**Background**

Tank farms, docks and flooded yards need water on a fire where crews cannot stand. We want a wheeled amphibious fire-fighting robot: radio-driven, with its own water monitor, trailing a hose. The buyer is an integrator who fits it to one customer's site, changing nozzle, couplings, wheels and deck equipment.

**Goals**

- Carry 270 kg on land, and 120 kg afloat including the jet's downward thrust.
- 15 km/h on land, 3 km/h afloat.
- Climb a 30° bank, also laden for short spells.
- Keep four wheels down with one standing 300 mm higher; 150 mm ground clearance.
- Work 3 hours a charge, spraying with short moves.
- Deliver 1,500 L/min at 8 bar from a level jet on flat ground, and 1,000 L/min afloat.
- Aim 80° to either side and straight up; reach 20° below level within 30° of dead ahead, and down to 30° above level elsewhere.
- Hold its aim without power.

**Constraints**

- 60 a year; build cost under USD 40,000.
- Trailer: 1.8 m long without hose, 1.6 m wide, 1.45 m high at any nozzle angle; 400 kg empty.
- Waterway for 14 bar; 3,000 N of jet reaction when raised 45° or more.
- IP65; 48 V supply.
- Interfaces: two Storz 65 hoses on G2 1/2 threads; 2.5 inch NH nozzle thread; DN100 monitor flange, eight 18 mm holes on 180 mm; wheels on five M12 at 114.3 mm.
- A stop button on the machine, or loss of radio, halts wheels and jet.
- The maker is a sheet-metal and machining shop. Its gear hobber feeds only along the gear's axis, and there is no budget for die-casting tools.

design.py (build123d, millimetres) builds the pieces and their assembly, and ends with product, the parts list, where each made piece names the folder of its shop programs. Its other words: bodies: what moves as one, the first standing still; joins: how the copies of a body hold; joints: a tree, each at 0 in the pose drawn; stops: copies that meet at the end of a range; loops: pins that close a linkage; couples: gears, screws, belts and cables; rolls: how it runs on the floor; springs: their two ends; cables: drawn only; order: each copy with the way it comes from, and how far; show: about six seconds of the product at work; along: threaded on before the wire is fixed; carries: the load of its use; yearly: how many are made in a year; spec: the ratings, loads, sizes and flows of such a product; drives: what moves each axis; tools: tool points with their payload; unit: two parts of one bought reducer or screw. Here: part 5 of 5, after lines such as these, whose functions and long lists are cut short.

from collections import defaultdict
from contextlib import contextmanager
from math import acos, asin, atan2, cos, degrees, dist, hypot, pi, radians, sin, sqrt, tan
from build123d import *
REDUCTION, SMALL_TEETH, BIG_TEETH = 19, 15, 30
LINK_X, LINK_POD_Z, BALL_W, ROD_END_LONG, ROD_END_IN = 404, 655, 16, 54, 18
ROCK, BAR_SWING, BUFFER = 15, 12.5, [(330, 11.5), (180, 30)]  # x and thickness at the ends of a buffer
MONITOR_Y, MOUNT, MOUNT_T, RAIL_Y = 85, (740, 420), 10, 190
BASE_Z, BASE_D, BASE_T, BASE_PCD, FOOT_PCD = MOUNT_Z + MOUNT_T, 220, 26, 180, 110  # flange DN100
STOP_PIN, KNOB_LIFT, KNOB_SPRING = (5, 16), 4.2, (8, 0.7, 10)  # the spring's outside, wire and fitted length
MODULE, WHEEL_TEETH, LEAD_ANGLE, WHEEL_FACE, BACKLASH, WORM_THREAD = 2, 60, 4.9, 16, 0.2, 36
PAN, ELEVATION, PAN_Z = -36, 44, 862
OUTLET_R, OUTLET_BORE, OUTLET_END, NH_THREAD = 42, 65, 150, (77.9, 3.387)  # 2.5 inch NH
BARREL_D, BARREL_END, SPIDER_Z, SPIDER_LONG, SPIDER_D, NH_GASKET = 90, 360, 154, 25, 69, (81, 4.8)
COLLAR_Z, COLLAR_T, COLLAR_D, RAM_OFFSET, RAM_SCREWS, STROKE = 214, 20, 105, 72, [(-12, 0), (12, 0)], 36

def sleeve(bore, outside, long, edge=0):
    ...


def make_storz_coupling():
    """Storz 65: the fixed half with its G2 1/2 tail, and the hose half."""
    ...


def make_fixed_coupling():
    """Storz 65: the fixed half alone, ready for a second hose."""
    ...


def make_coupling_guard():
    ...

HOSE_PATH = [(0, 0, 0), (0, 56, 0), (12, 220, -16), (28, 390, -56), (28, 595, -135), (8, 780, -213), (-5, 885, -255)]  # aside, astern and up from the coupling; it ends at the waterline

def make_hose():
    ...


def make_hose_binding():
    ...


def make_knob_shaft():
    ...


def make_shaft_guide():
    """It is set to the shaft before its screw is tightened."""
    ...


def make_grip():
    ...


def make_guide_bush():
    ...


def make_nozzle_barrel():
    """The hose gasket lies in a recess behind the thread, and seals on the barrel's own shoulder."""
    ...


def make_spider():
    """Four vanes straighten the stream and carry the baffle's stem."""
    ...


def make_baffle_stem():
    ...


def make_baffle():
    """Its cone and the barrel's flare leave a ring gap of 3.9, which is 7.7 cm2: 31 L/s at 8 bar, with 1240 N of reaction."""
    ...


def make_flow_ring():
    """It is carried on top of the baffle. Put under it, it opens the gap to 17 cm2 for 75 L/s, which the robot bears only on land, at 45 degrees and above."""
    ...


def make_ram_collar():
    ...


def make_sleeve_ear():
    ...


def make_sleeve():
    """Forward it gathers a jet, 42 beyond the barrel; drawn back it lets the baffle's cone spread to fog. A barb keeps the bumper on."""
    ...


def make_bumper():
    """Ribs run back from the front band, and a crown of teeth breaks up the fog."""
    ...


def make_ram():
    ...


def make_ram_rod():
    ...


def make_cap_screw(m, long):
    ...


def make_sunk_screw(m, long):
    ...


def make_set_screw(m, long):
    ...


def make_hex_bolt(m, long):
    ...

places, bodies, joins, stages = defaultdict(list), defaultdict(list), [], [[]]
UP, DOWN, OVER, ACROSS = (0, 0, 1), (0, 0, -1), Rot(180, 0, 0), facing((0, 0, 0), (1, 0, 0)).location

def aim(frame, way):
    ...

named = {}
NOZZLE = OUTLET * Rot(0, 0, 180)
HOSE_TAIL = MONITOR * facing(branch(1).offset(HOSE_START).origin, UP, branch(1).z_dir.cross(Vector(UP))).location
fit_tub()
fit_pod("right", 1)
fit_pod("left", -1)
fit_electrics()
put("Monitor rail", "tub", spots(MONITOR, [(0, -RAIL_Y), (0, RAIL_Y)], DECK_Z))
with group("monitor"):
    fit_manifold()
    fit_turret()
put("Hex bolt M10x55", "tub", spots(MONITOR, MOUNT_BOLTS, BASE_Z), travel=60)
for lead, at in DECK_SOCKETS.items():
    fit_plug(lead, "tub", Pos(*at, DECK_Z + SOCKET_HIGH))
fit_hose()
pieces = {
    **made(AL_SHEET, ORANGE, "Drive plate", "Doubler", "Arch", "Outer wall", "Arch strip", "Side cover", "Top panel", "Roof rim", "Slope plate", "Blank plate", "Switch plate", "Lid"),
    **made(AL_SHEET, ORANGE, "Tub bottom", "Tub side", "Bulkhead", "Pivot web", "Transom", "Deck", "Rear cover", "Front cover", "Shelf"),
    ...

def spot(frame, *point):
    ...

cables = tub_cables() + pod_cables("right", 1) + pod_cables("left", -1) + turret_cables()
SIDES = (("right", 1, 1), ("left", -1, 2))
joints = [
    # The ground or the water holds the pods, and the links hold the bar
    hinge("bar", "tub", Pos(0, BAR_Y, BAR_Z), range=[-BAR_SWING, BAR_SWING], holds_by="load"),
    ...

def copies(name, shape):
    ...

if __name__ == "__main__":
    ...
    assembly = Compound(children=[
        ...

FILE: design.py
        *copies("Shaft guide", make_shaft_guide()),  # Shaft guide
        *copies("Guide bush", make_guide_bush()),  # Guide bush
        *copies("Grip", make_grip()),  # Grip
        *copies("Knob shaft", make_knob_shaft()),  # Knob shaft
        *copies("Nozzle barrel", make_nozzle_barrel()),  # Nozzle barrel
        *copies("Spider", make_spider()),  # Spider
        *copies("Baffle stem", make_baffle_stem()),  # Baffle stem
        *copies("Nozzle gasket", sleeve(OUTLET_BORE, *NH_GASKET)),  # Nozzle gasket
        *copies("Baffle", make_baffle()),  # Baffle
        *copies("Flow ring", make_flow_ring()),  # Flow ring
        *copies("Cap screw M8x55", make_cap_screw(8, 55)),  # Cap screw M8x55
        *copies("Ram collar", make_ram_collar()),  # Ram collar
        *copies("Set screw M6x6", make_set_screw(6, 6)),  # Set screw M6x6
        *copies("Sleeve ram", make_ram()),  # Sleeve ram
        *copies("Sleeve ram rod", make_ram_rod()),  # Sleeve ram rod
        *copies("Cap screw M4x20", make_cap_screw(4, 20)),  # Cap screw M4x20
        *copies("Sleeve", make_sleeve()),  # Sleeve
        *copies("Sleeve ear", make_sleeve_ear()),  # Sleeve ear
        *copies("Sunk screw M3x12", make_sunk_screw(3, 12)),  # Sunk screw M3x12
        *copies("Bumper", make_bumper()),  # Bumper
        *copies("Hex bolt M10x55", make_hex_bolt(10, 55)),  # Hex bolt M10x55
        *copies("Fixed coupling", make_fixed_coupling()),  # Fixed coupling
        *copies("Hose coupling", make_storz_coupling()),  # Hose coupling
        *copies("Coupling guard", make_coupling_guard()),  # Coupling guard
        *copies("Fire hose", make_hose()),  # Fire hose
        *copies("Hose binding", make_hose_binding()),  # Hose binding
    ])

product = {
    "name": "Amphibious fire-fighting robot",
    "yearly": 60,
    "pieces": pieces,
    "bodies": dict(bodies),
    "joins": joins,
    "joints": joints,
    "loops": [{"between": [f"{name} link", f"{name} pod"], "type": "ball", "at": [way * LINK_X, 0, LINK_POD_Z], "axis": [1, 0, 0]} for name, way, _ in SIDES],
    "stops": [
        *[{"joint": "bar", "at": way * BAR_SWING, "between": ["Differential bar-1", f"Buffer-{k}"]} for _, way, k in SIDES],
        *[{"joint": "pan", "at": at - PAN, "between": [post, named["riser post"]]} for at, post in zip((-90, 90), named["pan posts"])],
        *[{"joint": "tilt", "at": at - ELEVATION, "between": [post, "Outlet-1"]} for at, post in zip((90, -45), named["tilt posts"])],
        *[{"joint": f"{name} valve", "at": at, "between": [f"Valve knob-{3 - k}", f"Stop pin-{3 - k}"]} for name, way, k in SIDES for at in (0, -90 * way)],
        *[{"joint": f"{name} knob", "at": at, "between": [f"Valve knob-{3 - k}", f"{stop}-{3 - k}"]} for name, _, k in SIDES for at, stop in ((0, "Valve stem"), (KNOB_LIFT, "Shoulder screw"))],
    ],
    "springs": [{"copy": f"Knob spring-{3 - k}", "from": [f"{name} knob", list(seat.position)], "to": [f"{name} valve", list(spot(seat, 0, 0, KNOB_SPRING[2]))]} for name, _, k in SIDES for seat in [places["Knob spring"][2 - k]]],
    "couples": [
        *[{"follows": f"{name} sprocket", "drive": f"{name} rear wheel", "between": [f"Drive sprocket-{k}", named[f"{name} rear wheel"]], "belt": named[f"{name} rear wheel chain"]} for name, _, k in SIDES],
        *[{"follows": f"{name} front wheel", "drive": f"{name} sprocket", "between": [named[f"{name} front wheel"], f"Drive sprocket-{k}"], "belt": named[f"{name} front wheel chain"]} for name, _, k in SIDES],
        *[{"follows": f"{name} rotor", "drive": f"{name} sprocket", "ratio": REDUCTION, "between": [f"Reducer input-{k}", f"Reducer output-{k}"], "unit": True} for name, _, k in SIDES],
        {"follows": "pan worm", "drive": "pan", "ratio": -WHEEL_TEETH, "between": ["Worm-1", "Worm wheel-1"]},
        {"follows": "tilt worm", "drive": "tilt", "ratio": WHEEL_TEETH, "between": ["Worm-2", "Worm wheel-2"]},
    ],
    "drives": [
        # 8.6 N m at the motor, 21 at peak current, through 38:1 at 92 per cent
        *[{"joint": f"{name} rear wheel", "by": [f"Motor stator-{k}", f"Motor rotor-{k}"], "rated": 300, "peak": 730, "speed": 785, "brake": True} for name, _, k in SIDES],
        # 1.6 N m at the gearmotor, through 60:1 at 42 per cent. There is no brake: the worm locks itself
        {"joint": "pan", "by": ["Gearmotor-1", "Gearmotor shaft-1"], "rated": 40, "peak": 60, "speed": 24, "brake": True},
        {"joint": "tilt", "by": ["Gearmotor-2", "Gearmotor shaft-2"], "rated": 40, "peak": 60, "speed": 24, "brake": True},
        {"joint": "spray", "by": ["Sleeve ram-1", "Sleeve ram rod-1"], "rated": 400, "peak": 500, "speed": 8},
        {"joint": "main valve", "by": ["Valve actuator-1", "Valve actuator output-1"], "rated": 25, "peak": 35, "speed": 15},
    ],
    "rolls": {"along": [0, 1, 0], "wheels": [[f"{name} {end} wheel", named[f"{name} {end} wheel tyre"]] for name, _, _ in SIDES for end in ("front", "rear")]},
    # The payload is the one on land. Afloat it is 120 kg with the jet's thrust counted in, which leaves the deck 70 above the water
    "tools": [{"on": "Monitor plate-1", "at": [0, MONITOR_Y, BASE_Z], "payload_kg": 270}],
    "carries": [{"on": ["Monitor plate-1"], "newtons": 2700}],
    "cables": cables,
    "order": stages[0],
    "show": [
        {"move": {"roll": 700, "main valve": -90}, "seconds": 1.5},
        {"move": {"pan": 65, "tilt": -25, "main valve": 0}, "seconds": 1.5},
        {"move": {"spray": -STROKE, "pan": -40, "tilt": 35}, "seconds": 2},
        {"move": {"spray": 0, "pan": 0, "tilt": 0}, "seconds": 1},
    ],
    "spec": {
        "grams": 345000,
        "size": [1410, None, 1210],
        "volts": 48,
        "ip": 65,  # lids, hatches and gas vents, which stay above the water; the side covers are sealed for immersion
        "run_hours": 3,
        "mates": [["Base flange-1", "PCD 180"], ["Wheel hub-1", "PCD 114.3"]],
        "flows": [{"of": "water", "bar": 14, "in": list(spot(HOSE_TAIL, *0.9 * Vector(HOSE_PATH[-1]) + 0.1 * Vector(HOSE_PATH[-2]))), "out": list(spot(NOZZLE, 0, 0, BARREL_END + 28)), "open": {"main valve": 0, "right valve": 0}, "shut": {"main valve": -90}, "bore": 3.5}],
        "loads": [{"on": "Nozzle barrel-1", "newtons": 3000, "way": aim(NOZZLE, DOWN)}, {"in": "Manifold-1", "bar": 14}],
    },
}
